We build small assembly cells, and customers keep asking for a compact pick-and-place unit to stand in them. I want a four-axis SCARA robot that bolts to the cell's table, plus a separate motorised slide that carries parts past it on a little carriage. The robot has to pick from the carriage while it moves and put parts down in trays beside its own base. We expect to sell about 1,000 sets a year.

The robot needs 400 mm reach and has to handle 5 kg at most. It should press down with 100 N, lift through at least 140 mm, get the tool shank down to the table top, turn a part to any angle, and swing 110° to each side. Speed with both arm joints running: 6 m/s at the tool, and 1 m/s up and down. It should come back to a spot within 0.02 mm. Our grippers have a 12 mm bore, 15 mm deep, and need three 4 mm air lines, 24 V, seven inputs and seven outputs. The slide's lane lies about 360 mm in front of the robot's main axis and is 700 mm long. I need 400 mm of travel at 0.9 m/s with a 1 kg nest. The robot must follow it over 300 mm at 0.3 m/s, with 55 mm free between carriage and raised shank. Leave the carriage top plain, as we drill it for each nest.

There is 800 mm of headroom, and robot and slide together must stay under 20 kg so that one fitter can place them. The cell is indoors, dry and wiped down daily. Our controller sits in its own cabinet and drives 200 V servomotors. Nothing may drop when the power goes, and if an axis runs away at full speed with 5 kg on, its end stop has to catch it. We drill the table to suit you.

**Design reasoning**

**What 5 kg at arm's length asks for**

The hardest case for the first joint is the arm stretched to 400 mm with 5 kg on it. The load gives 5 × 0.4² = 0.8 kg m². I estimate arm 2 with its drives at 5 kg, centred 0.3 m out (0.45), the shaft unit at 0.8 kg (0.13), and a little for arm 1 and the rotor: about 1.43 kg m² in all. Pressing with 100 N tilts the shoulder by 100 × 0.4 = 40 N m.

I split the reach into 225 and 175 mm. Two arms of 200 would reach closer in, but the load would then put 0.20 kg m² on the elbow instead of 5 × 0.175² = 0.15. With ±145° at the elbow the inner limit is 129 mm from the main axis.

For 0.02 mm I can't use planetary gears: one arc minute of play is 0.12 mm at 400 mm. Both arm joints get strain wave units with their own crossed roller bearings, 50 to 1. The 6,000 rpm motors then allow 720°/s, and I run them at 660°/s (11.5 rad/s). With both joints turning that gives 11.5 × (0.4 + 0.175) = 6.6 m/s. At 80 to 1 it would be 4.5 m/s, too slow.

The shoulder has a 200 W motor: 0.64 × 50 × 0.7 = 22 N m rated, under the unit's 25, and 56 N m peak, set by the reducer. That is 56 / 1.43 = 39 rad/s², or 0.3 s to full speed with 5 kg. The elbow has 100 W: 11 N m rated against the unit's 16, and 33 N m peak. Eight M6 on a 32 mm circle hold arm 1; the 40 N m of tilt adds 4 × 40 / (8 × 0.032) = 625 N to the worst screw, which is little for class 10.9.

The shoulder motor hangs in the base. The elbow motor stands on arm 2, with its reducer sunk 23 mm into the frame, so only 2 mm remain between the arms. A reducer standing on top would lift arm 2 by those 23 mm, and the shaft would no longer reach the table.

**One 12 mm shaft that lifts and turns**

I could lift the whole arm on a column, but about 6.5 kg of arms plus 5 kg weigh 113 N before anything accelerates. Instead a hollow ball screw spline, 12 mm to suit the grippers, runs through the nose. One nut lifts it and the other turns it. Its 300 mm are used up: 15 for the tool, two 8 mm stop collars, 103 across the nuts and their urethane ends, 3 of overrun each way, and 160 of stroke.

The lift motor drives its nut by belt, 24 to 30 teeth, with 16 mm lead: 0.32 × 1.25 × 0.96 × 0.9 × 2π / 0.016 = 135 N continuous. That covers 52 N of weight and the 100 N press. Its 0.32 N m brake holds a load that needs 0.11 N m. The roll motor works through two belts, 11.2 to 1 together, for 3.3 N m. A single belt of that ratio would need a 202-tooth pulley on an 18-tooth pinion, far wider than the arm. Turning the spline also screws the shaft up or down, so the controller moves both motors together.

The thin shaft has a price. At the bottom of the stroke it hangs 195 mm out of its nut. With the arm stretched and the shoulder at full speed, 5 kg pulls outward with 5 × 11.5² × 0.4 = 265 N and bends it by over 3 mm. With both joints at full speed it is about 610 N, or 750 MPa in the shaft. Heavy loads must be moved slowly when low, or carried high. The controller must enforce this by capping the arm's speed as the shaft comes down.

**Catching a runaway arm**

At 660°/s the stretched arm carries ½ × 1.43 × 11.5² = 95 J. A steel stop would break something. Arm 1 has a keel under it that meets one of two urethane buffers, 30 × 50 mm, on a post cast into the base, 82 mm from the axis. I estimate 23 mm of squeeze, so 2 × 94.6 / 0.023 = 8.2 kN. Most of that goes sideways through the shoulder bearing, because the lever is short; I must check it against the bearing's static rating. The elbow has two 16 × 20 buffers on a block on arm 1, for about 16 J.

**Getting the wires over two joints**

Three motor feeds, three encoder cables, brake wires, the tool's lines, earths and three hoses make a bundle about 14 mm across. It can't go through the joints, whose motor shafts are 11 and 8 mm solid. It arches overhead in a conduit of 22 mm bore, from the back of the base to the elbow axis, gripped in rubber at both ends. With the arm at 125°, the ends stand 184 mm apart. A half circle takes 289 of the 826 mm, which puts the top near 700 mm.

**The slide in its lane**

A motor in line, with its hood of 148 mm, would make the 592 mm body 740 mm long. I fold it beside the body with a one to one belt, and the whole is 622 mm over the screw heads. The ball screw has 20 mm lead, so 1 m/s takes 3,000 rpm; a 5 mm lead would need 12,000. A miniature rail guides the slider, and side pads reach round the top cover to carry the table.

The carriage runs 363.5 mm in front of axis 1, so the robot can follow it over 2 × √(400² − 363.5²) = 334 mm. At 150 mm off centre the elbow is bent only 21°, and following at 0.3 m/s turns it at about 180°/s. Faster following near the ends soon costs too much torque.

**Making a thousand**

Base, arm 1 and the frame of arm 2 are gravity die castings in A356 with machined seats. Milled from solid, the base alone would start as a 12 kg block. The cover is moulded ABS, 2.5 mm thick. Panels, motor plates and brackets for the roof are laser-cut steel. Slide body, top cover and motor hood are 6063 extrusions. Flanges, collars and spacers are turned; slide blocks, slider and table are milled from 6061. Motors, reducers, spline, ball screw, rail, bearings, belts and connectors are bought.

I bolt the base to its plate, lower in the finished shoulder drive, then add arm 1. Arm 2 is built on the bench: elbow drive, spline nut, roll drive and lift drive, and then the shaft drops in from above through the slack lift belt. Each belt is tensioned by sliding the mount of one of its shafts in slots. The cover passes over the conduit's free foot before that is screwed to the base. For service, the front and rear panels open the base. The encoders are absolute, with a backup cell for the robot's four behind a lid on the base's side.

**Check against the brief**

- Reach: met, 225 + 175 = 400 mm.
- 5 kg and 100 N press: met on drive force; the low shaft, which bends on fast moves, is the weak spot.
- Lift and depth: met, 160 mm, from 145 mm above the table to 15 mm below its top.
- Trays beside the base: in reach out to 400 mm; how close they may stand depends on the elbow's new limits.
- Roll and swing: met, ±360° and ±125°. With shoulder and elbow both near the same end, the shaft would stand in the base, so the controller must bar those poses. A runaway could still reach them, so the elbow's stops must move in until the shaft and its load always clear the base and the plugs behind it, which costs close reach. The sockets there stand out 188 mm from the main axis, so the shaft with its collar must keep about 200 mm away even before plugs and load are counted, where it now comes to 129. How far the stops must move is to be worked out with the plugs and the largest load.
- Speeds: met by the drives, 6.6 m/s and 1.12 m/s; with 5 kg, the full arm speed is only for a raised shaft.
- Repeatability of 0.02 mm: to be tested.
- Gripper fit and services: met, with a 19-contact socket and three couplings on the arm's roof.
- Table and controller: met, with four M8 screws and two 5 mm dowels for the robot, four M5 and two dowels for the slide, and 200 V motors.
- Daily wiping: not shown. The shaft is bare bearing steel and needs oil afterwards; I must ask which cleaner the ABS cover has to stand.
- Slide: met, 450 mm at 1 m/s in 622 mm. Its 250 N peak would bring even 10 kg to that speed within 20 mm. Its carriage top is plain but for four sunk screws.
- Following: met for 300 mm, which lie inside the 334 in reach; the error on the move is to be tested.
- Free height over the carriage: met, 145 − 80 = 65 mm.
- Headroom: about 700 mm by estimate; the loop is to be tested in all poses.
- Mass: 13 + 1.2 + 3.8 = 18 kg by estimate, before the roll's brake and the new stops. Those must stay within the 2 kg left, so the set is to be weighed with them.
- Power off: missed, as the lift is braked but the roll isn't. The weight puts 0.132 / 11.2 = 0.012 N m on the roll motor, so I order it with at least 0.02 N m of breakaway torque. To be tested on the first motors. Friction can fade, so the roll motor must get a brake like the lift's. That adds 28 mm and lifts the encoder's plug to where the hoses bend up to the roof's couplings, so room for both has to be found.
- Runaway: missed on the roll, which has no end stop, where the shaft strikes the base first, on the elbow while 5 kg hangs on a low shaft, and on the shoulder while the motor still pushes; to be tested otherwise. Buffer capacities are estimates: 110 J for 95 at the shoulder, 19 for 16 at the elbow, and 12 for about 5.5 at the slide with its nest. The lift stops on the nuts' urethane ends. Load and shaft bring ½ × 5.3 × 1.12² = 3.3 J, and nut and motor add to it; what the ends and collars take must be worked out. A motor that still pushes at its peak adds 56 × 0.023 / 0.082 = 16 J at the shoulder, which is more than its buffer takes, about 33 × 0.009 / 0.122 = 2.4 J at the elbow, where 18.4 is too close to an estimated 19, and up to 250 × 0.006 = 1.5 J at the slide. Two bumpers at each end of the slide would take 6 J, a seventh too little for those 7, so there are four. They give about 4.5 mm, which makes 2 × 6.6 / 0.0045 = 2.9 kN. Most of that goes through the screw's thrust bearings, and I must check it against their static rating. A 5 kg part on the nest adds 2.5 J; the 9.5 stay under 12, but the force grows. Both arm stops could also bend a low shaft. The elbow's is the worse: 3.5 kN at 122 mm from the axis stops 0.24 kg m² with 3,500 × 0.122 / 0.24 = 1,780 rad/s². That puts 5 × 1,780 × 0.175 = 1,560 N on the shaft's tip, or about 1,900 MPa. Both arm stops need hydraulic shock absorbers of longer stroke, and the roll a stop that still allows a full turn. Room for the absorbers and the roll's stop, the slant at which the arms push them and the load they leave on a low shaft are still to be checked.

**Open points**

- The model that follows doesn't have the roll's brake and stop, the absorbers of the arm stops or the elbow's new limits.
- The brake and the new stops hold up its release; the speed cap is software, and must work before 5 kg goes on.

design.py (build123d, millimetres) builds the pieces and their assembly, and ends with product, the parts list, where each made piece names the folder of its shop programs. Part 1 of 5:

FILE: design.py
"""Four-axis SCARA robot of 400 mm reach on its mounting plate, with the ball screw slide that it tracks."""

import functools
import math
from typing import NamedTuple

from build123d import *


UP = (Align.CENTER, Align.CENTER, Align.MIN)
DOWN = (Align.CENTER, Align.CENTER, Align.MAX)
PITCH = {3: 0.5, 4: 0.7, 5: 0.8, 6: 1, 8: 1.25}  # ISO 261 coarse threads
CLEAR = {3: 3.4, 4: 4.5, 5: 5.5, 6: 6.6, 8: 9}  # ISO 273 clearance holes
KEYWAYS = {2: (1.2, 1), 3: (1.8, 1.4), 4: (2.5, 1.8)}  # DIN 6885, by width: depth in the shaft and in the hub
DOWEL_D, DOWEL_L, DOWEL_C, DOWEL_PROUD = 5, 16, 0.8, 6  # ISO 8734 m6
DOWEL_PRESS, DOWEL_SLIP = 4.97, 5.02  # reamers: a press fit in aluminium, and a slip fit
REAM_STOCK, REAM_PAST = 0.2, 0.6  # a reamed hole is drilled this much smaller and deeper
LEAD_IN = 0.5  # chamfer of bores, spigots and shaft ends
EDGE_BREAK = 0.4  # chamfer of the cut edges that a hand or a cable meets
DRAFT = 2  # degrees, on the die castings
SHEET, HEAVY_SHEET = 1.5, 3  # the heavy one carries the cover and the conduit; inner bend radii are one thickness


class Holes(NamedTuple):
    """Like holes in a face that looks along out, at that level. Spots are the other two coordinates, in the order x, y, z."""

    out: str
    level: float
    spots: list
    d: float
    depth: float
    tap: str = ""  # "blind" or "through"
    head: tuple = (0, 0)  # counterbore: diameter, depth
    sink: float = 0  # countersink diameter
    reamed: bool = False
    run_out: float = 3  # pitches that the core goes past a blind thread

    def places(self, lift=0.0):
        """A location over each hole, lift above the face, with z pointing out."""
        k, sign = "XYZ".index(self.out[1]), int(self.out[0] + "1")
        way = tuple(sign * (i == k) for i in range(3))
        return [Plane((*spot[:k], self.level + sign * lift, *spot[k:]), z_dir=way).location for spot in self.spots]

    def seats(self):
        """Where the screw heads bear."""
        return self.places(-self.head[1])


class Key(NamedTuple):
    """A parallel key, DIN 6885 A, on the +x side of a shaft, with its middle at z."""

    shaft: float
    width: int
    length: int
    z: float

    @property
    def place(self):
        return Plane((self.shaft / 2 - KEYWAYS[self.width][0], 0, self.z), x_dir=(0, 0, 1), z_dir=(1, 0, 0)).location


class Groove(NamedTuple):
    """The tooth space of a round-tooth pulley: a round bottom, flanks that flare, and rounded tips."""

    depth: float
    bottom_radius: float
    tip_radius: float

    def outline(self, rise=0.0, play=0.0):
        """Flank, bottom and flank as five points of (outward from the tips, along the belt), from rise above the tips."""
        r, centre = self.bottom_radius - play, self.bottom_radius - self.depth
        x, y = polar(r, 90 + FLANK)
        mouth = y + (rise - centre - x) * slope(FLANK)
        return [(rise, -mouth), (centre + x, -y), (centre - r, 0), (centre + x, y), (rise, mouth)]


class Belt(NamedTuple):
    """A round-tooth belt from a driving pulley at the origin to a driven one on +x."""

    pitch: float
    width: float
    teeth: int
    driving: int
    driven: int

    def radius(self, teeth):
        return teeth * self.pitch / (2 * math.pi)

    def tip(self, teeth):
        return self.radius(teeth) - PITCH_LINE * self.pitch

    @property
    def span(self):
        """Distance between the axes."""
        step, span = self.radius(self.driven) - self.radius(self.driving), self.teeth * self.pitch / 2
        for _ in range(20):
            lean = math.asin(step / span)
            span = ((self.teeth - (self.driving + self.driven) / 2) * self.pitch / 2 - step * lean) / math.cos(lean)
        return span

    @property
    def lean(self):
        return math.asin((self.radius(self.driven) - self.radius(self.driving)) / self.span)

    def point(self, s, out, onward):
        """The point s along the pitch line, clockwise from where it leaves the driving pulley, out beyond that line and onward along its tangent."""
        r1, r2, run = self.radius(self.driving), self.radius(self.driven), self.span * math.cos(self.lean)
        top, wrap = math.pi / 2 + self.lean, r2 * (math.pi + 2 * self.lean)
        if s < run + wrap:
            x, r, angle, ahead = self.span, r2, top - max(s - run, 0) / r2, min(s - run, 0)
        else:
            x, r, angle, ahead = 0, r1, -top - max(s - 2 * run - wrap, 0) / r1, min(s - 2 * run - wrap, 0)
        ahead += onward
        return x + (r + out) * math.cos(angle) + ahead * math.sin(angle), (r + out) * math.sin(angle) - ahead * math.cos(angle)

    @property
    def phases(self):
        """Degrees by which each pulley is turned, so that its grooves take the belt's teeth."""
        top, run = math.pi / 2 + self.lean, self.span * math.cos(self.lean)
        angles = top + self.pitch / 2 / self.radius(self.driving), top + (run - self.pitch / 2) / self.radius(self.driven)
        return [math.degrees(a) % (360 / n) for a, n in zip(angles, (self.driving, self.driven))]


class Pulley(NamedTuple):
    """A stock pulley: the middle of its teeth on z = 0, the hub above, the keyway on +x."""

    belt: Belt
    teeth: int
    bore: int
    key: int  # width; none on a shaft with flats
    flanged: bool
    hub: float
    place: Location
    metal: str = "aluminium"
    ahead: float = 0  # degrees from the keyway to a groove


class Motor(NamedTuple):
    """An AC servomotor: flange face on z = 0, shaft toward -z."""

    side: float
    flange: float
    length: float
    pilot: float
    spots: list
    screw: int
    shaft: float
    reach: float
    key: Key  # servo makers give an 8 mm shaft the 3 mm key
    end_screw: int
    cap: float


class Reducer(NamedTuple):
    """A strain wave unit with its crossed roller bearing: output face on z = 0, motor toward +z."""

    output: float
    body: float
    flange: float
    seat: float
    back: float
    pilot: float
    gear: float
    spots: list
    screw: int
    output_spots: list
    output_screw: int
    motor: Motor
    adapter: float  # thickness of the flange between reducer and motor


class Buffer(NamedTuple):
    """A urethane buffer on a stud, which may be squeezed to half its length: foot on z = 0, stud toward -z."""

    d: int
    length: int
    thread: int
    stud: int
    shore: int


def polar(r, degrees):
    return r * math.cos(math.radians(degrees)), r * math.sin(math.radians(degrees))


def bolt_circle(d, count, start=0):
    return [polar(d / 2, start + k * 360 / count) for k in range(count)]


def grid(us, vs):
    return [(u, v) for u in us for v in vs]


def both(size):
    return -size, size


def slope(degrees):
    return math.tan(math.radians(degrees))


ARM_1_LENGTH, ARM_2_LENGTH = 225, 175
SHOULDER_RANGE, SHOULDER_ANGLE = 125, -33
ELBOW_RANGE, ELBOW_ANGLE = 145, 51
LIFT_STROKE, LIFT_DROP, LIFT_LEAD = 160, 64, 16
ROLL_RANGE = 360
SLIDE_STROKE, SLIDE_TRAVEL, SLIDE_LEAD = 450, 173, 20
REDUCTION = 50
ARM_1_TOP, ARM_2_UNDERSIDE = 200, 202  # above the table

# End stops, each for its axis at full speed with 5 kg
SHOULDER_BUFFER = Buffer(d=30, length=50, thread=8, stud=8, shore=90)  # takes 110 J; the stretched arm brings 95 J, and a motor that still pushes 16 J, which is too much
ELBOW_BUFFER = Buffer(d=16, length=20, thread=6, stud=8, shore=95)  # takes 19 J; arm 2 brings 16 J
BUMPER = Buffer(d=8, length=13, thread=3, stud=5, shore=95)  # four take 12 J; the carriage, its nest and its drive bring 5.5 J, and a motor that still pushes 1.5 J

# Motors, 60 and 40 mm servo frames
MOTOR_200 = Motor(side=60, flange=6, length=58, pilot=50, spots=bolt_circle(70, 4, 45), screw=5, shaft=11, reach=30, key=Key(11, 4, 16, -19), end_screw=4, cap=46)
MOTOR_100 = Motor(side=40, flange=5, length=52, pilot=30, spots=bolt_circle(46, 2, 45), screw=4, shaft=8, reach=25, key=Key(8, 3, 10, -17), end_screw=3, cap=34)
PILOT_HEIGHT, SHAFT_SHOULDER, ENCODER_LENGTH, BRAKE_LENGTH = 2.5, 3, 18, 28
SOCKET_OUT, ENCODER_SOCKET_X = 4.5, -9
WASHER_THICK, WASHER_RECESS, SHAFT_FLAT = 2.5, 0.5, 0.5  # the recess clears the shaft's end, so the washer bears on the hub alone

# Reducers, housed cup units of the catalogue sizes 20 and 17
SHOULDER = Reducer(output=52, body=72, flange=93, seat=28, back=37, pilot=56, gear=50.8, spots=bolt_circle(82, 8, 22.5), screw=5, output_spots=bolt_circle(32, 8), output_screw=6, motor=MOTOR_200, adapter=12)
ELBOW = Reducer(output=44, body=63, flange=79, seat=27, back=35, pilot=53, gear=43.2, spots=bolt_circle(71, 6, 30), screw=4, output_spots=bolt_circle(27, 6), output_screw=5, motor=MOTOR_100, adapter=12)
OUTPUT_PROUD, OUTPUT_THICK, SPIGOT = 4, 12, 2
CORD, GROOVE_WIDTH, GROOVE_DEPTH = 1.5, 2.1, 1.15  # ISO 3601 face seals

# Belts and pulleys
PITCH_LINE, BELT_BACK = 0.127, 0.27  # in pitches, from the pitch line
GROOVES, FLANK, TOOTH_PLAY = {2: Groove(0.75, 0.56, 0.15), 3: Groove(1.28, 0.88, 0.3)}, 9, 0.005  # 2GT and 3M; the belts' teeth fill them
LIFT_BELT = Belt(pitch=3, width=9, teeth=60, driving=24, driven=30)
ROLL_BELT = Belt(pitch=2, width=9, teeth=87, driving=20, driven=72)
SPLINE_BELT = Belt(pitch=3, width=15, teeth=97, driving=18, driven=56)
SLIDE_BELT = Belt(pitch=3, width=9, teeth=78, driving=24, driven=24)
PULLEY_FACES, PULLEY_FLANGE, PULLEY_HUB, SET_SCREW_LENGTH, SET_SCREW_Z = {9: 10, 15: 17}, 1, 6, 4, 8.5  # faces by the belt's width
PLATE_TRAVEL, BLOCK_TRAVEL, BRACKET_TRAVEL = (-1, 3), (-2, 1), (-1, 1)  # in their slots; the longer way frees the belt

# Mounting plate; origin on axis 1, on the table
PLATE_SIZE, PLATE_THICK, PLATE_Y, PLATE_CORNER = (200, 190), 12, 23, 8
FOOT_SPOTS = grid(both(55), (-38, 82))
PLATE_HOLES = Holes("+Z", PLATE_THICK, grid(both(90), (PLATE_Y - 85, PLATE_Y + 85)), CLEAR[8], PLATE_THICK, head=(14, 8))
PLATE_TAPS = Holes("+Z", PLATE_THICK, FOOT_SPOTS, 8, PLATE_THICK, "through")
PLATE_DOWELS = Holes("+Z", PLATE_THICK, grid([0], (-30, 90)), DOWEL_PRESS, PLATE_THICK, reamed=True)  # they locate the base
PLATE_DATUMS = Holes("+Z", PLATE_THICK, [(-30, -30), (30, 90)], DOWEL_SLIP, PLATE_THICK, reamed=True)  # for the table's dowels

# Base; origin on axis 1, on its underside
BASE_FRONT, BASE_HEEL, BASE_REAR = -48, 114, 162
BASE_WAIST, BASE_HALF, BASE_FLARE, BASE_CHAMFER, BASE_ROUND = 45, 46.5, (43, 58), 1.6, 0.5
FOOT_HALF, FOOT_THICK, FOOT_CORNER, OVERHANG = 62, 10, 4, 30
FOOT_BLEND, FOOT_STOCK, FOOT_WASHER = 2.5, 1.5, (8.4, 14, 1.6)  # the foot's top is milled up to its cast blend
FOOT_LEDGE = (BASE_WAIST + FOOT_BLEND, FOOT_THICK + FOOT_STOCK * (1 - FOOT_BLEND / (FOOT_HALF - BASE_WAIST) / 2))  # x and z of the edge that this leaves
DECK, DRIVE_SEAT = 130, 126  # behind the stop block and before it
ROOM_HALF, ROOM_WALL, ROOM_LOW_ROOF, ROOM_STEP = 40, 7, 116, 92
BOSS_R, BOSS_LENGTH = 5.5, 14
WING_ENDS = (85, 50)  # of the front panel; the right wing is shorter, so that it clears the press brake's punch
WING_HALF, WING_PAD_D = 47, 10  # the wings stand clear of the cast flanks, and are screwed to pads
SIDE_WINDOW_START, SIDE_WINDOW_RIM, SIDE_WINDOW_Z, SIDE_WINDOW_HEIGHT = -26, 15, 93, 34  # under the wings
BATTERY_WINDOW, BATTERY_AT = (20, 34), (144, 72)
CONDUIT_Y, GLAND_SIZE, GLAND_OPENING = 130, (78, 46), (52, 38)  # the gland plate passes the cover's window, and all plugs its opening
CONDUIT_THREAD, CONDUIT_PITCH, CONDUIT_BORE = 32, 1.5, 22  # M32 x 1.5, IEC 60423
STOP_ANGLE, STOP_OVERRUN = SHOULDER_RANGE + 1, 17  # arm 1 meets a buffer there, and stands square to it so much further on
STOP_RADIUS, STOP_Z, STOP_TOP, STOP_HALF = 82, 158, 174, 25  # the stop post holds the buffers near the level of the shoulder's rollers
STOP_RELIEF, STOP_BACK, PLINTH = 49, 106, 136  # the plinth under that post
KEEL_WIDTH, KEEL_LENGTH, KEEL_DROP = 26, 40, 13  # the keel of arm 1, which meets the buffers
ZERO_PIN, SHOULDER_ZERO, ELBOW_ZERO = 4, 56, 36.5  # a gauge pin in H7 holes, so far behind each axis, sets the encoder's zero
FOOT_HOLES = Holes("-Z", 0, FOOT_SPOTS, CLEAR[8], FOOT_THICK)
FOOT_DOWELS = Holes("-Z", 0, PLATE_DOWELS.spots, DOWEL_SLIP, ROOM_WALL, reamed=True)
DRIVE_TAPS = Holes("+Z", DRIVE_SEAT, SHOULDER.spots, SHOULDER.screw, DRIVE_SEAT - ROOM_LOW_ROOF + 3, "blind")
DRIVE_DOWELS = Holes("+Z", DRIVE_SEAT, grid(both(39), [0]), DOWEL_SLIP, DOWEL_PROUD + 1, reamed=True)
BASE_ZERO_HOLE = Holes("+Z", PLINTH, [(0, SHOULDER_ZERO)], ZERO_PIN, 8, reamed=True)
STOP_FACE = SHOULDER_BUFFER.length + KEEL_WIDTH / 2 / math.cos(math.radians(STOP_OVERRUN)) - (STOP_RADIUS - SHOULDER_BUFFER.d / 2) * slope(STOP_OVERRUN)
STOP_TAPS = [(Rot(0, 0, side * (STOP_ANGLE + STOP_OVERRUN) - 90), Holes(out, side * STOP_FACE, [(STOP_RADIUS, STOP_Z)], SHOULDER_BUFFER.thread, SHOULDER_BUFFER.stud + 2, "blind"))
             for side, out in ((1, "-Y"), (-1, "+Y"))]
GLAND_TAPS = Holes("+Z", DECK, grid(both(33), (CONDUIT_Y - 12, CONDUIT_Y + 12)), 4, ROOM_WALL, "through")
FRONT_TAPS = Holes("-Y", BASE_FRONT, grid(both(41), (44, 81, 119)) + grid(both(34), [7.5]), 4, 8, "blind")
REAR_TAPS = Holes("+Y", BASE_REAR, grid(both(40.5), (39, 121)), 4, 8, "blind")
WING_TAPS = [Holes(out, x, grid([end - 7], (76, 110)), 4, WING_HALF - ROOM_HALF, "through") for out, x, end in zip(("-X", "+X"), both(WING_HALF), WING_ENDS)]
LID_SPOTS, HOLDER_SPOTS = grid([0], both(21)), [(-7, -20.5), (7, 20.5)]  # of the battery's lid, and of its holder
BATTERY_TAPS = Holes("-X", -BASE_HALF, [(BATTERY_AT[0] - u, BATTERY_AT[1] + v) for u, v in LID_SPOTS + HOLDER_SPOTS], 3, BASE_HALF - ROOM_HALF, "through")

# Panels of the base, in its coordinates
PANEL_FOOT, PANEL_TOP, WING_FOOT, NOTCH = 0.5, 125, 67, (42, 5)
REAR_PANEL_SIZE, REAR_PANEL_Z = (92, 96), 80
SOCKET_THREAD, COUPLING_THREAD, BUTTON_THREAD = 20, 10, 8  # fine threads, pitch 1
REAR_SOCKET, REAR_COUPLINGS, EARTH_SPOTS = (-23, 104), grid((-15, 0, 15), [82]), grid(both(31), [82])
INLET_AT, INLET_CUTOUT, INLET_SPOTS = (15, 106), 22, grid(both(15), [0])  # bulkhead housing of size 3A
BOARD_SIZE, BOARD_THICK, BOARD_Z, BOARD_OFF = (64, 30), 1.6, 58, 11
ENCODER_PLUGS, ENCODER_NETS = [(x, y) for y in both(9.5) for x in both(8.5)], ("+5V", "GND", "VBAT", "GND", "SD{}P", "SD{}N", "SCREEN")  # axes 1 to 4
BRAKE_NETS = "+24V", "BRAKE", "0V"
DSUB_CUTOUT, DSUB_POSTS = (41, 11), grid(both(23.5), [0])  # IEC 60807-3, 25 ways

# Arm 1; origin on axis 1, on its top face
ARM_1_RADII, ARM_1_DEPTHS, ARM_1_RAMP, ARM_1_EDGE, ARM_1_ROUND = (48, 44), (34, 17), (170, 240), 3, 1
ARM_1_WALL, ARM_1_RIB, ARM_1_CROSS, ARM_1_SLANT = 9, 7, 149, 48
NICHE_R, NICHE_END = 58, 108  # the flanks are open beside the keel, from that radius on, so the arm swings over its buffers
SHOULDER_WELL, ELBOW_HUB, ZERO_EAR, SHOULDER_HUB = 39, 42, 7, 15  # three radii and a thickness
SHOULDER_FACE, ELBOW_HEADS = -13, -12  # where the shoulder reducer bears, and the elbow's screws
SHOULDER_HEADS = (10.5, 6.5)  # counterbores of the shoulder's screws
SHOULDER_HOLES = Holes("+Z", 0, SHOULDER.output_spots, CLEAR[SHOULDER.output_screw], -SHOULDER_FACE, head=SHOULDER_HEADS, sink=SHOULDER_HEADS[0] + 2 * EDGE_BREAK)
ELBOW_HOLES = Holes("-Z", -ARM_1_DEPTHS[0], [(ARM_1_LENGTH + x, y) for x, y in ELBOW.output_spots], CLEAR[ELBOW.output_screw], ARM_1_DEPTHS[0], head=(10, ARM_1_DEPTHS[0] + ELBOW_HEADS))
ARM_1_ZERO_HOLES = Holes("+Z", 0, [(-SHOULDER_ZERO, 0), (ARM_1_LENGTH - ELBOW_ZERO, 0)], ZERO_PIN, ARM_1_DEPTHS[0], reamed=True)

# Arm 2; origin on axis 2, on its underside. Its outlines are the cover's, grown or shrunk
ARM_2_HALF, ARM_2_NOSE, ARM_2_TAIL, ARM_2_CORNER = 45, 40, 46, 25
ARM_2_LEAN = math.degrees(math.asin((ARM_2_HALF - ARM_2_NOSE) / ARM_2_LENGTH))  # of each flank
FRAME_STEPS = [(0, -5), (18, -4.4), (26, 0.4), (34, 0.1)]  # height, growth; the die parts at the third
FRAME_PARTING, FRAME_TOP = FRAME_STEPS[2][0], FRAME_STEPS[3][0]
TRAY_HALF, TRAY_START, TRAY_STEP, TRAY_FLOOR = 30, 38.5, (142, 152), 4.5
NOSE_D, NOSE_DROP, NOSE_STEP = 59, 18, 10
REDUCER_SEAT = ELBOW.seat - OUTPUT_PROUD
POST_TOP, LIFT_POST_TOP, POST_R, POST_Y = 42, 38, 4.5, 31
LIFT_MOTOR_X = ARM_2_LENGTH - LIFT_BELT.span
COUNTERSHAFT_X = ARM_2_LENGTH - SPLINE_BELT.span
ROLL_MOTOR_X = COUNTERSHAFT_X - ROLL_BELT.span
MOTOR_PLATE_SIZE, MOTOR_PLATE_THICK, POST_X = (40, 73), 4, 11
MOTOR_PLATE_SLOTS = grid(both(POST_X), both(POST_Y))
ROLL_PLATE_SLOTS = grid((-POST_X, ROLL_BELT.span / 2, ROLL_BELT.span + 7), both(POST_Y))
UPPER_BELT_Z, LOWER_BELT_Z = 30.5, 15.5

# Elbow stop, in the coordinates of arm 1; each buffer stands square to the flank of arm 2 that meets it
ELBOW_STOP_ENDS, ELBOW_STOP_HALF, ELBOW_STOP_HEIGHT, ELBOW_STOP_CORNER = (62, 110), 26, 20, 2
ELBOW_STOP_ANGLE, ELBOW_STOP_RADIUS, ELBOW_STOP_Z = ELBOW_RANGE + 2, 122, 11
ELBOW_STOP_FACE = ARM_2_HALF + FRAME_STEPS[1][1] + ELBOW_BUFFER.length
ELBOW_BUFFER_TAPS = [(Location((ARM_1_LENGTH, 0), side * (ELBOW_STOP_ANGLE - ARM_2_LEAN)), Holes(out, side * ELBOW_STOP_FACE, [(ELBOW_STOP_RADIUS, ELBOW_STOP_Z)], ELBOW_BUFFER.thread, ELBOW_BUFFER.stud + 2, "blind"))
                     for side, out in ((1, "-Y"), (-1, "+Y"))]
ELBOW_STOP_HOLES = Holes("+Z", ELBOW_STOP_HEIGHT, grid((72, 98), [0]), CLEAR[8], ELBOW_STOP_HEIGHT, head=(14, 11))
ELBOW_STOP_TAPS = Holes("+Z", 0, ELBOW_STOP_HOLES.spots, 8, 18, "blind")

# Ball screw spline, with z as on arm 2
QUILL_D, QUILL_BORE, QUILL_LENGTH, QUILL_TIP, QUILL_TAPER, TOOL_END = 12, 6, 300, -121, 2, 15
COLLAR_THICK, COLLAR_SLIT, UPPER_COLLAR_D, LOWER_COLLAR_D = 8, 1, 29, 23
SNAP_WIRE, SNAP_GAP, SNAP_GROOVE, SNAP_RECESS = 1, 30, 0.6, (13.1, 2)  # DIN 7993 A12, hooped in its groove by the collar that it backs
SNAP_LEVELS = TOOL_END + SNAP_RECESS[1] - SNAP_WIRE / 2, QUILL_LENGTH - SNAP_RECESS[1] + SNAP_WIRE / 2
NUT_D, SPLINE_NUT_LENGTH, SCREW_NUT_LENGTH = 26, 29, 25
NUT_END_D, NUT_END_LENGTH, NUT_END_SPIGOT = 21, 9, (17, 3)
RING_D, RING_LENGTH, RING_FLANGE_D, RING_FLANGE = 36, 10, 48, 5  # outer ring of each nut
RING_SPOTS, NUT_SPOTS = bolt_circle(42, 4, 45), bolt_circle(20, 4)
SPLINE_SEAT, SCREW_SEAT, SCREW_NUT_FOOT, NUT_PILOT = -6, 50, 38, (15, 2)
SPLINE_FACE = LOWER_BELT_Z - PULLEY_FACES[SPLINE_BELT.width] / 2
HOUSING_D, HOUSING_BORE, HOUSING_ROOF, HOUSING_MOUTH, HOUSING_BACK = 72, 58, 8, -18, -26
HOUSING_FOOT = FRAME_TOP - 3  # in an H7 recess that is bored with the spline nut's seat
HOUSING_HEIGHT = SCREW_SEAT - HOUSING_FOOT
HOUSING_HOLES = Holes("+Z", HOUSING_HEIGHT, [polar(33, a) for a in (-99, -33, 33, 99)], CLEAR[3], HOUSING_HEIGHT)
HOUSING_TAPS = Holes("+Z", HOUSING_HEIGHT, RING_SPOTS, 3, HOUSING_ROOF, "through")
FRAME_REDUCER_TAPS = Holes("+Z", REDUCER_SEAT, ELBOW.spots, ELBOW.screw, 8, "blind")
FRAME_ZERO_HOLE = Holes("+Z", REDUCER_SEAT, [(-ELBOW_ZERO, 0)], ZERO_PIN, REDUCER_SEAT, reamed=True)
POST_TAPS = [Holes("+Z", top, [(x + u, v) for u, v in spots], 4, 9, "blind") for top, x, spots in ((POST_TOP, ROLL_MOTOR_X, ROLL_PLATE_SLOTS), (LIFT_POST_TOP, LIFT_MOTOR_X, MOTOR_PLATE_SLOTS))]
FRAME_HOUSING_TAPS = Holes("+Z", HOUSING_FOOT, [(ARM_2_LENGTH + x, y) for x, y in HOUSING_HOLES.spots], 3, 7, "blind")
FRAME_NUT_TAPS = Holes("+Z", SPLINE_SEAT, [(ARM_2_LENGTH + x, y) for x, y in RING_SPOTS], 3, 8, "blind")
SPLINE_PULLEY_WEB, SPLINE_PULLEY_DISH, NUT_PULLEY_HEIGHT, PULLEY_BORE, PULLEY_LEAD_IN = 4, 42, 13, 13, 0.8
SPLINE_PULLEY_HOLES = Holes("+Z", SPLINE_PULLEY_WEB, NUT_SPOTS, CLEAR[3], SPLINE_PULLEY_WEB)
NUT_PULLEY_HOLES = Holes("+Z", NUT_PULLEY_HEIGHT, NUT_SPOTS, CLEAR[3], NUT_PULLEY_HEIGHT)

# Countershaft and its housing, which slides on the roll motor's plate
BEARINGS = {"6000": (10, 15.1, 26, 8), "698": (8, 11.5, 19, 6), "719/8": (8, 11.5, 19, 6)}  # ISO 15: bore, inner ring, outside, width
OUTER_RING = 1.5  # what a lip or a spacer may cover of it
BLOCK_SEAT, SPACER_LENGTH, BLOCK_FLOOR = BEARINGS["6000"][2], 28, 2
BLOCK_LIP, BLOCK_HEIGHT = BLOCK_SEAT - 2 * OUTER_RING, BLOCK_FLOOR + SPACER_LENGTH + 2 * BEARINGS["6000"][3]
BLOCK_SIZE, BLOCK_FOOT, BLOCK_TOWER, BLOCK_SLOTS, BLOCK_Z = (30, 54), 4, 36, grid(both(8), both(22.5)), POST_TOP + MOTOR_PLATE_THICK
BLOCK_TAPS = Holes("+Z", BLOCK_HEIGHT, [(-10.5, -13.5), (10.5, 13.5)], 3, 10, "blind")
PINION_KEY, COUNTER_KEY, COUNTER_COLLAR_D, COUNTER_PASSAGE = Key(8, 2, 12, 17.5), Key(12, 4, 10, 33), 15, 21
PINION_HALF, PINION_RECESS = PULLEY_FACES[SPLINE_BELT.width] / 2 + PULLEY_FLANGE, (11.5, 4)
PINION_FLOOR = LOWER_BELT_Z - PINION_HALF + PINION_RECESS[1]
TIE_POST, TIE_WINDOW, TIE_BAR = (10, 46), (5, 3), 3  # on the countershaft's retainer

# Cover, in the coordinates of arm 2
COVER_WALL, COVER_DRAFT, COVER_EDGE = 2.5, 1.3, 8
LIP_FOOT, LIP_TOP, LIP_BLEND, LIP_OUT = 27, 36.5, 41, 3.5
ROOF, ROOF_FLAT, ROOF_RADIUS, ROOF_FALL = 188, 30, 170, 52
TOWER_D, TOWER_TOP, TOWER_HOLE = 46, 168, 32
RECESS_HALF, RECESS_START, RECESS_FLOOR, RECESS_KNEE, RECESS_FALL = 27, -34, 183, 48, 13
WINDOW_ENDS, WINDOW_HALF, WINDOW_CORNERS = (-22, 98), 26, (6, 12)
LIP_RIBS, LIP_RIB_AT, LIP_RIB_R, COVER_HOLE = (0.1, 0.5, 0.9), 1.4, 0.85, 4.8  # the ribs steady the lip on the frame

# Service panel and its legs, in the coordinates of arm 2; places on the slope are measured from the knee
SERVICE_TOP = RECESS_FLOOR - COVER_WALL
SERVICE_HALF, SERVICE_START, SERVICE_SLOPE = 30, -35, 59
SERVICE_KNEE = RECESS_KNEE - COVER_WALL * slope(RECESS_FALL / 2)
SLOPE = Pos(SERVICE_KNEE, 0, SERVICE_TOP) * Rot(0, RECESS_FALL, 0)
ROOF_COUPLINGS, TOOL_SOCKET_AT, BUTTON_AT = grid([36], (-14, 0, 14)), 22, 44.5
COVER_REAR_SPOTS, COVER_FRONT_SPOTS = grid([-29], both(18)), grid([55], both(23))
LEG_FOOT = ELBOW.back + ELBOW.adapter - OUTPUT_PROUD
LEG_HALF, LEG_Y, LEG_TOE, LEG_TAB, LEG_GAP, LEG_SOLE = 22, 36.5, 21.5, 19, 12, 11.5
LEG_TOP_SPOTS, LEG_FOOT_SPOTS = grid(both(17), [22.5]), grid(both(7), [27])
LEG_FOOT_HOLES = Holes("-Z", LEG_FOOT, LEG_FOOT_SPOTS, CLEAR[3], HEAVY_SHEET)
LEG_TOP_TAPS = Holes("+Z", SERVICE_TOP - HEAVY_SHEET, LEG_TOP_SPOTS, 3, HEAVY_SHEET, "through")
LEG_EARTH_HOLE = Holes("+Y", LEG_Y, [(-16, 105)], CLEAR[4], HEAVY_SHEET)
LEG_TAPS = Holes("+Z", ELBOW.adapter, [(x, s * y) for s in (1, -1) for x, y in LEG_FOOT_SPOTS], 3, 6, "blind")
ELBOW_FLANGE_RIM, ELBOW_FLANGE_BOSS, ELBOW_MOTOR_THREAD = 5, 62, 6.1
ELBOW_STEP_X, ELBOW_STEP_Z = 26, 10  # a step in that flange clears the roll motor's plate
SLEEVE_D, SLEEVE_HEIGHT, SLEEVE_SPIGOT, SLEEVE_THREAD, SLEEVE_RELIEF = 36, 23.5, 8, 12, (29.8, 2.5)
TONGUE_LENGTH, CLAMP_BORE, CLAMP_WIDTH, CLAMP_SIZE = 10, 17, 8, (12, 30)  # a cap clamps the harness, in a rubber insert, to the socket's tongue
CLAMP_Z = CLAMP_WIDTH / 2 - SLEEVE_SPIGOT - TONGUE_LENGTH
CLAMP_TAPS = Holes("-X", 0, grid(both(11.5), [CLAMP_Z]), 3, 11.5, "through")
CLAMP_HOLES = Holes("-X", -CLAMP_SIZE[0], CLAMP_TAPS.spots, CLEAR[3], CLAMP_SIZE[0])

# Slide; origin on the table, under the middle of the body's driven end
SLIDE_AT = (-313, -363.5)
BODY_LENGTH, BODY_HALF, BODY_HEIGHT, BODY_WALL, BODY_FLOOR, BODY_GROOVE = 592, 27.5, 43, 4, 7, 24
RAW_FLOOR, RAIL_SEAT_WIDTH, RAIL_SEAT_BREAK, END_SEAT, END_FLOOR = 8, 16, 0.25, 27, 6  # the seats of rail and blocks are milled into the floor in one set-up
END_FOOT, END_FOOT_TOP, END_COVE = 22, 9, 6.5  # each block's foot is pushed against the near edge of its seat, which lines the screw up with the rail
END_ROOM = 0.2  # between the foot and the far edge of its seat
END_LENGTH, END_TOP, END_HALF, END_LAP = 18, 53, BODY_HALF - BODY_WALL - 0.3, BODY_HEIGHT + 0.3
END_RIM = 1.6
LID_LENGTH, LID_HALF, LID_EDGE, LID_CROWN = 590, 21.5, 2, 3.5
SCREW_D, SCREW_Z, JOURNAL_D, JOURNAL_END, SLIDE_SPACER_D, LOCK_NUT_X = 12, 37, 8, -23.5, 11, 3
THREAD_START, SCREW_KEY = -6.5, Key(6, 2, 12, -15.5)  # the lock nut passes over the pulley's seat
SEAT_D, RETAINER_SPOTS, RETAINER_NIP = BEARINGS["698"][2], grid([0], both(13)), 0.3  # the nip is more than two bearings lack of their width
RETAINER_D, RETAINER_EAR_D, RETAINER_THICK = 30, 10, MOTOR_PLATE_THICK  # it stands clear of the block; its screws are tightened evenly, to 0.8 N m
SEAT_LIP, THRUST_SEAT = SEAT_D - 2 * OUTER_RING, END_LENGTH + RETAINER_NIP - 2 * BEARINGS["719/8"][3]
RAIL_LENGTH, RAIL_WIDTH, RAIL_HEIGHT, GUIDE_TOP = 550, 15, 10, 16  # miniature rail, size 15
RAIL_SPOTS, GUIDE_SPOTS = [(40 * k - 260, 0) for k in range(14)], grid(both(12.5), both(12.5))
SLIDER_X = (BODY_LENGTH - SLIDE_STROKE) / 2 + SLIDE_TRAVEL
SLIDER_LENGTH, SLIDER_HALF, SLIDER_FOOT, SLIDER_TOP = 76, 22.5, BODY_FLOOR + GUIDE_TOP, 51
BALL_NUT_D, BALL_NUT_LENGTH, BALL_NUT_FLANGE, BALL_NUT_FLANGE_D = 22, 20, 5, 35
BALL_NUT_SEAT, GUIDE_X = SLIDER_LENGTH / 2 - 7, -4  # the flange and its screw heads lie below the slider's face, which meets the bumpers
BALL_NUT_ROOM = 22.5  # the nut finds the screw's line at the stroke's end, and is tightened there
PAD_LENGTH, PAD_THICK, PAD_FOOT, PAD_TOP = 84, 8, 44, 57
TABLE_LENGTH, TABLE_TOP, TABLE_ARCH = 86, 80, 66
TABLE_SPOTS = grid(both(37), both(SLIDER_HALF + PAD_THICK / 2))
RAIL_TAPS = Holes("+Z", BODY_FLOOR, [(BODY_LENGTH / 2 + x, y) for x, y in RAIL_SPOTS], 3, BODY_FLOOR, "through")
BODY_HOLES = Holes("+Z", RAW_FLOOR, grid((38, BODY_LENGTH - 38), both(15.5)), CLEAR[5], RAW_FLOOR, head=(9.5, 3))
BODY_DATUMS = Holes("+Z", RAW_FLOOR, grid((58, BODY_LENGTH - 58), [15.5]), DOWEL_SLIP, RAW_FLOOR, reamed=True)  # for the table's dowels
END_TAPS = Holes("-Z", END_FLOOR, grid([END_LENGTH / 2], both(16)), 4, 10, "blind")
BODY_END_HOLES = Holes("-Z", 0, [(end, y) for x, y in END_TAPS.spots for end in (x, BODY_LENGTH - x)], CLEAR[4], END_FLOOR, head=(8.5, 2.5))
LID_TAP = Holes("+Z", END_TOP, [(7.5, 0)], 3, 4.8, "blind", run_out=1.6)  # for a bottoming tap: the hole ends above the bearing seat
LID_HOLES = Holes("+Z", LID_CROWN, [(end, y) for x, y in LID_TAP.spots for end in (x, BODY_LENGTH - x)], CLEAR[LID_TAP.d], LID_CROWN, head=(7, 1.5))
CIRCLIP_X, CIRCLIP_THICK, CIRCLIP_GROOVE = BODY_LENGTH - END_LENGTH + BEARINGS["698"][3], 0.8, (7.6, 0.9)  # DIN 471, 8 mm
CIRCLIP_BACK, CIRCLIP_LUG, CIRCLIP_GAP, CIRCLIP_EYE = 1.5, (2.4, 3.2), 1.8, 1.2
CIRCLIP_RECESS = Holes("+X", END_LENGTH, [(0, SCREW_Z)], SEAT_LIP, 10)
BUMPER_ROOM = 1  # the side pads overhang the slider and pass outside the bumpers
BUMPER_TAPS = Holes("+X", END_LENGTH, grid(both(SLIDER_HALF - BUMPER_ROOM - BUMPER.d / 2), (26.5, 47.5)), BUMPER.thread, BUMPER.stud + 1, "blind", run_out=2)  # as far below the screw as above it
RETAINER_TAPS = Holes("+X", END_LENGTH, [(x, SCREW_Z + y) for y, x in RETAINER_SPOTS], 3, 8, "blind")
BRACKET_TAPS = Holes("-X", 0, grid(both(18), (26, 39)), 4, 7, "blind", run_out=2)  # the lower ones end short of the bumpers' threads
SLIDER_HOLES = Holes("+Z", SLIDER_TOP, [(GUIDE_X + x, y) for x, y in GUIDE_SPOTS], CLEAR[3], SLIDER_TOP - SLIDER_FOOT, head=(6, 6.5))
SLIDER_NUT_ROOM = Holes("+X", BALL_NUT_SEAT, [(0, SCREW_Z)], BALL_NUT_ROOM, BALL_NUT_LENGTH + 0.5)
SLIDER_NUT_TAPS = Holes("+X", BALL_NUT_SEAT, [(y, SCREW_Z + z) for y, z in (polar(14.5, a) for a in (-20, 20, 160, 200))], 3, 8, "blind")
SLIDER_PAD_TAPS = [Holes(out, y, grid(both(19), [48]), 3, 5, "blind", run_out=2) for out, y in zip(("-Y", "+Y"), both(SLIDER_HALF))]  # they end short of the counterbores
PAD_HOLES = Holes("+Y", SLIDER_HALF + PAD_THICK, SLIDER_PAD_TAPS[1].spots, CLEAR[3], PAD_THICK, sink=6.7)
PAD_TAPS = Holes("+Z", PAD_TOP, [(x, y) for x, y in TABLE_SPOTS if y > 0], 3, 7, "blind")
TABLE_HOLES = Holes("+Z", TABLE_TOP, TABLE_SPOTS, CLEAR[3], TABLE_TOP - PAD_TOP, head=(6, 4))

# The slide's folded drive, in its coordinates
FOLD_Z, FOLD_BELT_X = 29, -17.5
FOLD_Y = math.sqrt(SLIDE_BELT.span**2 - (SCREW_Z - FOLD_Z) ** 2)
CASE_SIZE, CASE_Y, CASE_DEPTH, CASE_WALL, CASE_CORNER = (144, 56), 44, 28, 2, 6
CASE_LUGS, CASE_LUG_R = [(-19, 15), (101, 34)], 4.5
BRACKET_THICK, BRACKET_INSET = 6, CASE_WALL + 0.2
HOOD_SIZE, HOOD_LENGTH, HOOD_WALL, HOOD_CORNER, HOOD_SEAM = (70, 54), 148, 2, 6, 1
PORT_SPOTS, PORT_R, PORT_SLIT, PORT_THREAD = grid(both(29), both(21)), 4.2, 1.8, 10
LEAD_THREAD, LEAD_PITCH, LEAD_D = 16, 1.5, 9.2  # the gland of the slide's cable, M16 x 1.5, IEC 60423
CASE_HOLES = Holes("-X", -CASE_DEPTH, CASE_LUGS, CLEAR[3], CASE_DEPTH - BRACKET_THICK, head=(6, 1))
BRACKET_CASE_TAPS = Holes("+X", 0, CASE_LUGS, 3, BRACKET_THICK, "through")
BRACKET_MOTOR_TAPS = Holes("+X", 0, [(FOLD_Y + y, FOLD_Z - x) for x, y in MOTOR_100.spots], 4, BRACKET_THICK, "through")
BRACKET_HOOD_HOLES = Holes("+X", 0, [(FOLD_Y + y, FOLD_Z + z) for y, z in PORT_SPOTS], CLEAR[4], BRACKET_THICK)
BRACKET_WINDOW = 20


def drill(*groups):
    """Cuts the holes in the piece that is being built. A blind thread is drilled deeper by its run-out."""
    for holes in groups:
        with Locations(*holes.places()):
            Cylinder(holes.d / 2, holes.depth, align=DOWN, mode=Mode.SUBTRACT)
            if holes.tap == "blind":
                Cylinder((holes.d - PITCH[holes.d]) / 2, holes.depth + holes.run_out * PITCH[holes.d], align=DOWN, mode=Mode.SUBTRACT)
            if holes.reamed:
                Cylinder((round(holes.d) - REAM_STOCK) / 2, holes.depth + REAM_PAST, align=DOWN, mode=Mode.SUBTRACT)
            if holes.head[0]:
                Cylinder(holes.head[0] / 2, holes.head[1], align=DOWN, mode=Mode.SUBTRACT)
            if holes.sink:
                Cone(holes.d / 2, holes.sink / 2, (holes.sink - holes.d) / 2, align=DOWN, mode=Mode.SUBTRACT)


def seat(at, out, d, depth):
    """Cuts a bore with its lead-in chamfer in the piece that is being built."""
    with Locations(Plane(at, z_dir=out).location):
        Cylinder(d / 2, depth, align=DOWN, mode=Mode.SUBTRACT)
        Cone(d / 2, d / 2 + LEAD_IN, LEAD_IN, align=DOWN, mode=Mode.SUBTRACT)


def seal_groove(bore, z):
    """Cuts the groove of a face seal, from z upward."""
    with BuildPart() as groove:
        with BuildSketch(Plane.XY.offset(z)):
            Circle((bore + CORD + GROOVE_WIDTH) / 2)
            Circle((bore + CORD - GROOVE_WIDTH) / 2, mode=Mode.SUBTRACT)
        extrude(amount=GROOVE_DEPTH)
    add(groove.part, mode=Mode.SUBTRACT)


def sharp_edges(shape):
    """The outside edges at which a piece's skin turns by more than 30 degrees."""
    normals = {}
    for face in shape.faces():
        for edge in face.edges():
            normals.setdefault(edge, []).append(face.normal_at(edge @ 0.5))
    return ShapeList(edge for edge, n in normals.items() if n[0].get_angle(n[-1]) > 30 and n[0].cross(n[-1]).dot(edge % 0.5) > 0)


def turned(profile):
    """The solid of revolution of a closed profile of (radius, z)."""
    with BuildPart() as blank:
        with BuildSketch(Plane.XZ):
            with BuildLine():
                Polyline(*profile, close=True)
            make_face()
        revolve(axis=Axis.Z)
    return blank.part


def ring_profile(bore, d, length, edge=0.3):
    return [(bore / 2, 0), (d / 2 - edge, 0), (d / 2, edge), (d / 2, length - edge), (d / 2 - edge, length), (bore / 2, length)]


def rounded(size, corner, at=(0, 0)):
    with BuildSketch() as outline:
        with Locations(at):
            RectangleRounded(*size, corner)
    return outline.sketch


def folded(points, sheet=SHEET):
    """The section of a sheet that is bent along a middle line through these points."""
    with BuildSketch() as section:
        with BuildLine():
            FilletPolyline(*points, radius=1.5 * sheet)
        trace(line_width=sheet)
    return section.sketch


# ---------------------------------------------------------------- base


def make_mounting_plate():
    with BuildPart() as plate:
        extrude(rounded(PLATE_SIZE, PLATE_CORNER, (0, PLATE_Y)), PLATE_THICK)
        chamfer(plate.edges().group_by(Axis.Z)[-1], LEAD_IN)
        drill(PLATE_HOLES, PLATE_TAPS, PLATE_DOWELS, PLATE_DATUMS)
    return plate.part


def stop_face(x):
    """The y of the stop post's two faces."""
    sin, cos = polar(1, 180 - STOP_ANGLE - STOP_OVERRUN)
    return (STOP_FACE + abs(x) * sin) / cos


def base_body(stock=0):
    """The outside of the base. The die parts at x = 0; stock is what the foundry adds on the machined faces."""
    half = [(FOOT_HALF, -2 * stock), (FOOT_HALF, FOOT_THICK + FOOT_STOCK / 2), (BASE_WAIST, FOOT_THICK + FOOT_STOCK), (BASE_WAIST, BASE_FLARE[0]), (BASE_HALF, BASE_FLARE[1]), (BASE_HALF, STOP_TOP)]
    lean = slope(DRAFT) * FOOT_HALF

    def side_view(inset, extra):
        return [(BASE_FRONT - extra, -extra), (BASE_HEEL - inset, -extra), (BASE_HEEL - inset, OVERHANG + inset), (BASE_REAR + extra, OVERHANG + inset), (BASE_REAR + extra, DECK + extra),
                (STOP_BACK + extra, DECK + extra), (STOP_BACK + extra, PLINTH + extra), (STOP_RELIEF - extra, PLINTH + extra), (STOP_RELIEF - extra, DRIVE_SEAT + extra), (BASE_FRONT - extra, DRIVE_SEAT + extra)]

    with BuildPart() as body:
        with BuildSketch(Plane.XZ) as front_view:
            Polygon(*half, *((-x, z) for x, z in half[::-1]), align=None)
            fillet(front_view.vertices().group_by(Axis.Y)[2], FOOT_BLEND)
        extrude(amount=2 * BASE_REAR, both=True)
        with Locations((0, BASE_HEEL + 2, OVERHANG)):  # the connector box keeps its full width
            Box(2 * BASE_HALF, BASE_REAR, STOP_TOP - OVERHANG, align=(Align.CENTER, Align.MIN, Align.MIN))
        for x in (-FOOT_HALF, 0, FOOT_HALF):
            with BuildSketch(Plane.YZ.offset(x)):
                Polygon(*(side_view(lean, stock / 2) if x else side_view(0, 1.5 * stock)), align=None)
        loft(ruled=True, mode=Mode.INTERSECT)
        fillet([e for e in body.edges().filter_by(Axis.Z) if abs(e.center().X) > FOOT_HALF - 1 and e.center().Y > 0], FOOT_CORNER)
        heel = sharp_edges(body).filter_by_position(Axis.Y, STOP_BACK, BASE_REAR - 1).filter_by_position(Axis.Z, 2 * FOOT_THICK, OVERHANG + lean)
        fillet([e for e in heel if abs(e.center().X) > BASE_WAIST - 1], BASE_ROUND)  # the cast edges of heel and overhang
        with BuildSketch():  # the feet's front corners are cast to size
            with Locations(*grid(both(FOOT_HALF), [BASE_FRONT])):
                Rectangle(2 * FOOT_CORNER, 2 * FOOT_CORNER)
            with Locations(*grid(both(FOOT_HALF - FOOT_CORNER), [BASE_FRONT + FOOT_CORNER])):
                Circle(FOOT_CORNER, mode=Mode.SUBTRACT)
        extrude(amount=2 * FOOT_THICK, both=True, mode=Mode.SUBTRACT)
        for x, extra in ((-STOP_HALF, stock), (0, 2 * stock), (STOP_HALF, stock)):  # the stop post
            front, back = stop_face(x) - 2 * stock, STOP_BACK + extra
            with BuildSketch(Plane.YZ.offset(x)):
                Polygon((front, DRIVE_SEAT), (back, DRIVE_SEAT), (back, STOP_TOP + extra), (front, STOP_TOP + extra), align=None)
        loft(ruled=True)
        with Locations(*(place for taps in WING_TAPS for place in taps.places())):
            Cone(WING_PAD_D / 2 + 1, WING_PAD_D / 2, 1, align=DOWN)
        for side, end in zip(both(1), (end - SIDE_WINDOW_RIM for end in WING_ENDS)):
            with BuildSketch(Plane.YZ.offset(side * (BASE_HALF + 1))):
                add(rounded((end - SIDE_WINDOW_START, SIDE_WINDOW_HEIGHT), 8, ((end + SIDE_WINDOW_START) / 2, SIDE_WINDOW_Z)))
                if side < 0:
                    add(rounded(BATTERY_WINDOW, 3, BATTERY_AT))
            extrude(amount=BASE_HALF + 2 - ROOM_HALF, dir=(-side, 0, 0), taper=DRAFT, mode=Mode.SUBTRACT)
    return body.part

def base_room(past=1):
    """The tunnel that the sand core leaves, with the bosses for the panel screws; it runs on past both ends."""
    front, rear, roof = BASE_FRONT - past, BASE_REAR + past, DECK - ROOM_WALL
    heel, shelf = BASE_HEEL - ROOM_WALL, OVERHANG + ROOM_WALL
    with BuildPart() as room:
        with BuildSketch(Plane.YZ) as side:
            Polygon((front, ROOM_WALL), (heel, ROOM_WALL), (heel, shelf), (rear, shelf), (rear, roof), (STOP_BACK, roof), (ROOM_STEP, ROOM_LOW_ROOF), (front, ROOM_LOW_ROOF), align=None)
            fillet(side.vertices().filter_by_position(Axis.X, 0, BASE_HEEL), 6)
        extrude(amount=ROOM_HALF, both=True)
        fillet([e for e in room.edges() if abs(e.center().X) > 1 and front + 1 < e.center().Y < rear - 1], 3)
        for taps, y, way in ((FRONT_TAPS, front, -1), (REAR_TAPS, rear, 1)):
            with BuildSketch(Plane.XZ.offset(-y)):
                with Locations(*((x + math.copysign(BOSS_R, x), z) for x, z in taps.spots)):
                    SlotCenterToCenter(2 * BOSS_R, 2 * BOSS_R)
            extrude(amount=way * (BOSS_LENGTH + past), mode=Mode.SUBTRACT)
    return room.part


def motor_opening():
    """The shoulder motor and its socket pass down through this."""
    with BuildSketch() as opening:
        RectangleRounded(MOTOR_200.side + 2, MOTOR_200.side + 2, 6.5)
        with Locations((0, MOTOR_200.side / 2)):
            RectangleRounded(20, 22, 6.5)
    return opening.sketch


def gland_opening():
    return rounded(GLAND_OPENING, 9, (0, CONDUIT_Y))


def make_base():
    with BuildPart() as base:
        add(base_body())
        add(base_room(), mode=Mode.SUBTRACT)
        with BuildSketch(Plane.XZ):  # the tops of the feet, with the edge of each ledge broken
            ledge, top = FOOT_LEDGE
            Polygon((ledge, FOOT_THICK), (FOOT_HALF + 1, FOOT_THICK), (FOOT_HALF + 1, top + 1), (ledge - EDGE_BREAK - 1, top + 1), (ledge, top - EDGE_BREAK), align=None)
            mirror(about=Plane.YZ)
        extrude(amount=BASE_REAR, both=True, mode=Mode.SUBTRACT)
        extrude(Plane.XY.offset(DRIVE_SEAT) * motor_opening(), ROOM_LOW_ROOF - DRIVE_SEAT - 1, mode=Mode.SUBTRACT)
        extrude(Plane.XY.offset(DECK) * gland_opening(), -ROOM_WALL - 1, mode=Mode.SUBTRACT)
        with Locations(*((x, BASE_FRONT, BASE_FLARE[0]) for x in both(BASE_HALF))):  # chamfers clear the bends of the front panel
            Box(BASE_CHAMFER * math.sqrt(2), BASE_CHAMFER * math.sqrt(2), DECK, rotation=(0, 0, 45), align=UP, mode=Mode.SUBTRACT)
        edges = sharp_edges(base)
        feet = [e for e in edges.filter_by_position(Axis.Z, FOOT_THICK - 0.1, FOOT_THICK + 0.1) if abs(e.center().X) > BASE_WAIST]
        rear = base.faces().sort_by(Axis.Y)[-1].outer_wire().edges().sort_by(Axis.Z)[:-1]
        chamfer([*edges.group_by(Axis.Z)[0], *feet, *rear, *edges.filter_by_position(Axis.Z, DRIVE_SEAT - 0.1, STOP_TOP + 0.1)], EDGE_BREAK)
        drill(FOOT_HOLES, FOOT_DOWELS, DRIVE_TAPS, DRIVE_DOWELS, BASE_ZERO_HOLE, GLAND_TAPS, FRONT_TAPS, REAR_TAPS, *WING_TAPS, BATTERY_TAPS)
        for turn, taps in STOP_TAPS:
            with Locations(turn):
                drill(taps)
    return base.part


def gland_plate_outline():
    with BuildSketch() as outline:
        with Locations((0, CONDUIT_Y)):
            RectangleRounded(*GLAND_SIZE, 4)
            Circle(CONDUIT_THREAD / 2 + 0.2, mode=Mode.SUBTRACT)
        with Locations(*GLAND_TAPS.spots):
            Circle(CLEAR[4] / 2, mode=Mode.SUBTRACT)
    return outline.sketch


def make_gland_plate():
    with BuildPart() as plate:
        extrude(gland_plate_outline(), HEAVY_SHEET)
    return plate.part


def front_panel_face():
    """The panel's face below its wings, with a round bend relief under each."""
    outer, neck = BASE_HALF + SHEET, WING_FOOT - NOTCH[1]
    half = [(BASE_WAIST + 0.5, PANEL_FOOT), (BASE_WAIST + 0.5, BASE_FLARE[0]), (outer, BASE_FLARE[1]), (outer, neck), (BASE_WAIST, neck), (BASE_WAIST, PANEL_TOP)]
    with BuildSketch() as face:
        Polygon(*half, *((-x, z) for x, z in half[::-1]), align=None)
        fillet([v for v in face.vertices() if v.Y < 1 or abs(v.X) > BASE_HALF and v.Y > BASE_FLARE[1] + 1], 2)
        with Locations(*grid(both(outer), [neck + NOTCH[1] / 2])):
            SlotOverall(2 * (outer - NOTCH[0]), NOTCH[1], mode=Mode.SUBTRACT)
    return face.sketch


def make_front_panel():
    x, y = WING_HALF + SHEET / 2, BASE_FRONT - SHEET / 2
    with BuildPart() as panel:
        extrude(Plane.XY.offset(WING_FOOT) * folded([(-x, WING_ENDS[0]), (-x, y), (x, y), (x, WING_ENDS[1])]), PANEL_TOP - WING_FOOT, dir=(0, 0, 1))
        fillet(panel.edges().filter_by(Axis.X).sort_by(Axis.Y)[-4:], 3)
        extrude(Plane.XZ.offset(-BASE_FRONT) * front_panel_face(), SHEET, dir=(0, -1, 0))
        with Locations(*(place for taps in (FRONT_TAPS, *WING_TAPS) for place in taps.places())):
            Cylinder(CLEAR[4] / 2, SHEET, align=UP, mode=Mode.SUBTRACT)
    return panel.part


def connector_panel_outline():
    with BuildSketch() as outline:
        add(rounded(REAR_PANEL_SIZE, 3, (0, REAR_PANEL_Z)))
        add(rounded(DSUB_CUTOUT, 2, (0, BOARD_Z)), mode=Mode.SUBTRACT)
        add(rounded((INLET_CUTOUT, INLET_CUTOUT), 1, INLET_AT), mode=Mode.SUBTRACT)
        posts = [(x, BOARD_Z + z) for x, z in DSUB_POSTS] + [(INLET_AT[0] + x, INLET_AT[1] + z) for x, z in INLET_SPOTS]
        for spots, d in ((REAR_TAPS.spots + EARTH_SPOTS, CLEAR[4]), ([REAR_SOCKET], SOCKET_THREAD + 0.4), (REAR_COUPLINGS, COUPLING_THREAD + 0.4), (posts, CLEAR[3])):
            with Locations(*spots):
                Circle(d / 2, mode=Mode.SUBTRACT)
    return outline.sketch


def make_connector_panel():
    with BuildPart() as panel:
        extrude(connector_panel_outline(), SHEET)
    return panel.part


def make_encoder_board():
    with BuildPart() as board:
        Box(*BOARD_SIZE, BOARD_THICK, align=UP)
        with Locations(*DSUB_POSTS):
            Hole(1.6)
    return board.part


# ---------------------------------------------------------------- shoulder, arm 1 and elbow


def flange_profile(unit):
    """The flange centres on the reducer's pilot (H7) and takes the motor's pilot (H7)."""
    r, pilot, bore, top = unit.flange / 2 - 0.02, unit.pilot / 2, unit.motor.pilot / 2, unit.adapter
    rim = [(r, ELBOW_FLANGE_RIM), (ELBOW_FLANGE_BOSS / 2, ELBOW_FLANGE_RIM)] if unit is ELBOW else []
    boss = rim[-1][0] if rim else r
    outside = [(r - LEAD_IN, 0), (r, LEAD_IN), *rim, (boss, top - LEAD_IN), (boss - LEAD_IN, top)]
    return outside + [(bore + LEAD_IN, top), (bore, top - LEAD_IN), (bore, SPIGOT + 0.2), (pilot, SPIGOT + 0.2), (pilot, LEAD_IN), (pilot + LEAD_IN, 0)]


def flange_holes(unit):
    """The elbow motor's threads lie over the reducer's grease, so they are blind."""
    rim, thread = (ELBOW_FLANGE_RIM, (ELBOW_MOTOR_THREAD, "blind")) if unit is ELBOW else (unit.adapter, (unit.adapter, "through"))
    return Holes("+Z", rim, unit.spots, CLEAR[unit.screw], rim), Holes("+Z", unit.adapter, [(-y, x) for x, y in unit.motor.spots], unit.motor.screw, *thread)


def seal_bores(unit):
    """The O-rings that keep a reducer's grease in: on its output face, under the flange and under the motor."""
    return unit.output - 7, unit.pilot + 2, unit.motor.pilot + 3


FLANGE_DOWELS = Holes("+Z", SHOULDER.adapter, DRIVE_DOWELS.spots, DOWEL_PRESS, SHOULDER.adapter, reamed=True)


def make_shoulder_flange():
    with BuildPart() as flange:
        add(turned(flange_profile(SHOULDER)))
        seal_groove(seal_bores(SHOULDER)[2], SHOULDER.adapter - GROOVE_DEPTH)
        drill(*flange_holes(SHOULDER), FLANGE_DOWELS)
    return flange.part


def make_elbow_flange():
    with BuildPart() as flange:
        add(turned(flange_profile(ELBOW)))
        with Locations((ELBOW_STEP_X, 0, ELBOW_STEP_Z)):
            Box(ELBOW.flange, ELBOW.flange, ELBOW.adapter, align=(Align.MIN, Align.CENTER, Align.MIN), mode=Mode.SUBTRACT)
        seal_groove(seal_bores(ELBOW)[2], ELBOW.adapter - GROOVE_DEPTH)
        drill(*flange_holes(ELBOW), LEG_TAPS)
    return flange.part


def washer_profile(motor):
    bore, recess = CLEAR[motor.end_screw], motor.shaft + WASHER_RECESS
    return [(bore / 2, WASHER_RECESS), (recess / 2, WASHER_RECESS), (recess / 2, 0), *ring_profile(bore, motor.shaft + 3, WASHER_THICK, 0.2)[1:]]


def make_shoulder_washer():
    return turned(washer_profile(MOTOR_200))


def make_shaft_washer():
    return turned(washer_profile(MOTOR_100))


def arm_1_outline(grow):
    r1, r2 = (r + grow for r in ARM_1_RADII)
    angle = math.degrees(math.acos((r1 - r2) / ARM_1_LENGTH))
    (x1, y1), (x2, y2) = polar(r1, angle), polar(r2, angle)
    with BuildSketch() as outline:
        with BuildLine():
            ThreePointArc((x1, y1), (-r1, 0), (x1, -y1))
            Line((x1, -y1), (ARM_1_LENGTH + x2, -y2))
            ThreePointArc((ARM_1_LENGTH + x2, -y2), (ARM_1_LENGTH + r2, 0), (ARM_1_LENGTH + x2, y2))
            Line((ARM_1_LENGTH + x2, y2), (x1, y1))
        make_face()
    return outline.sketch
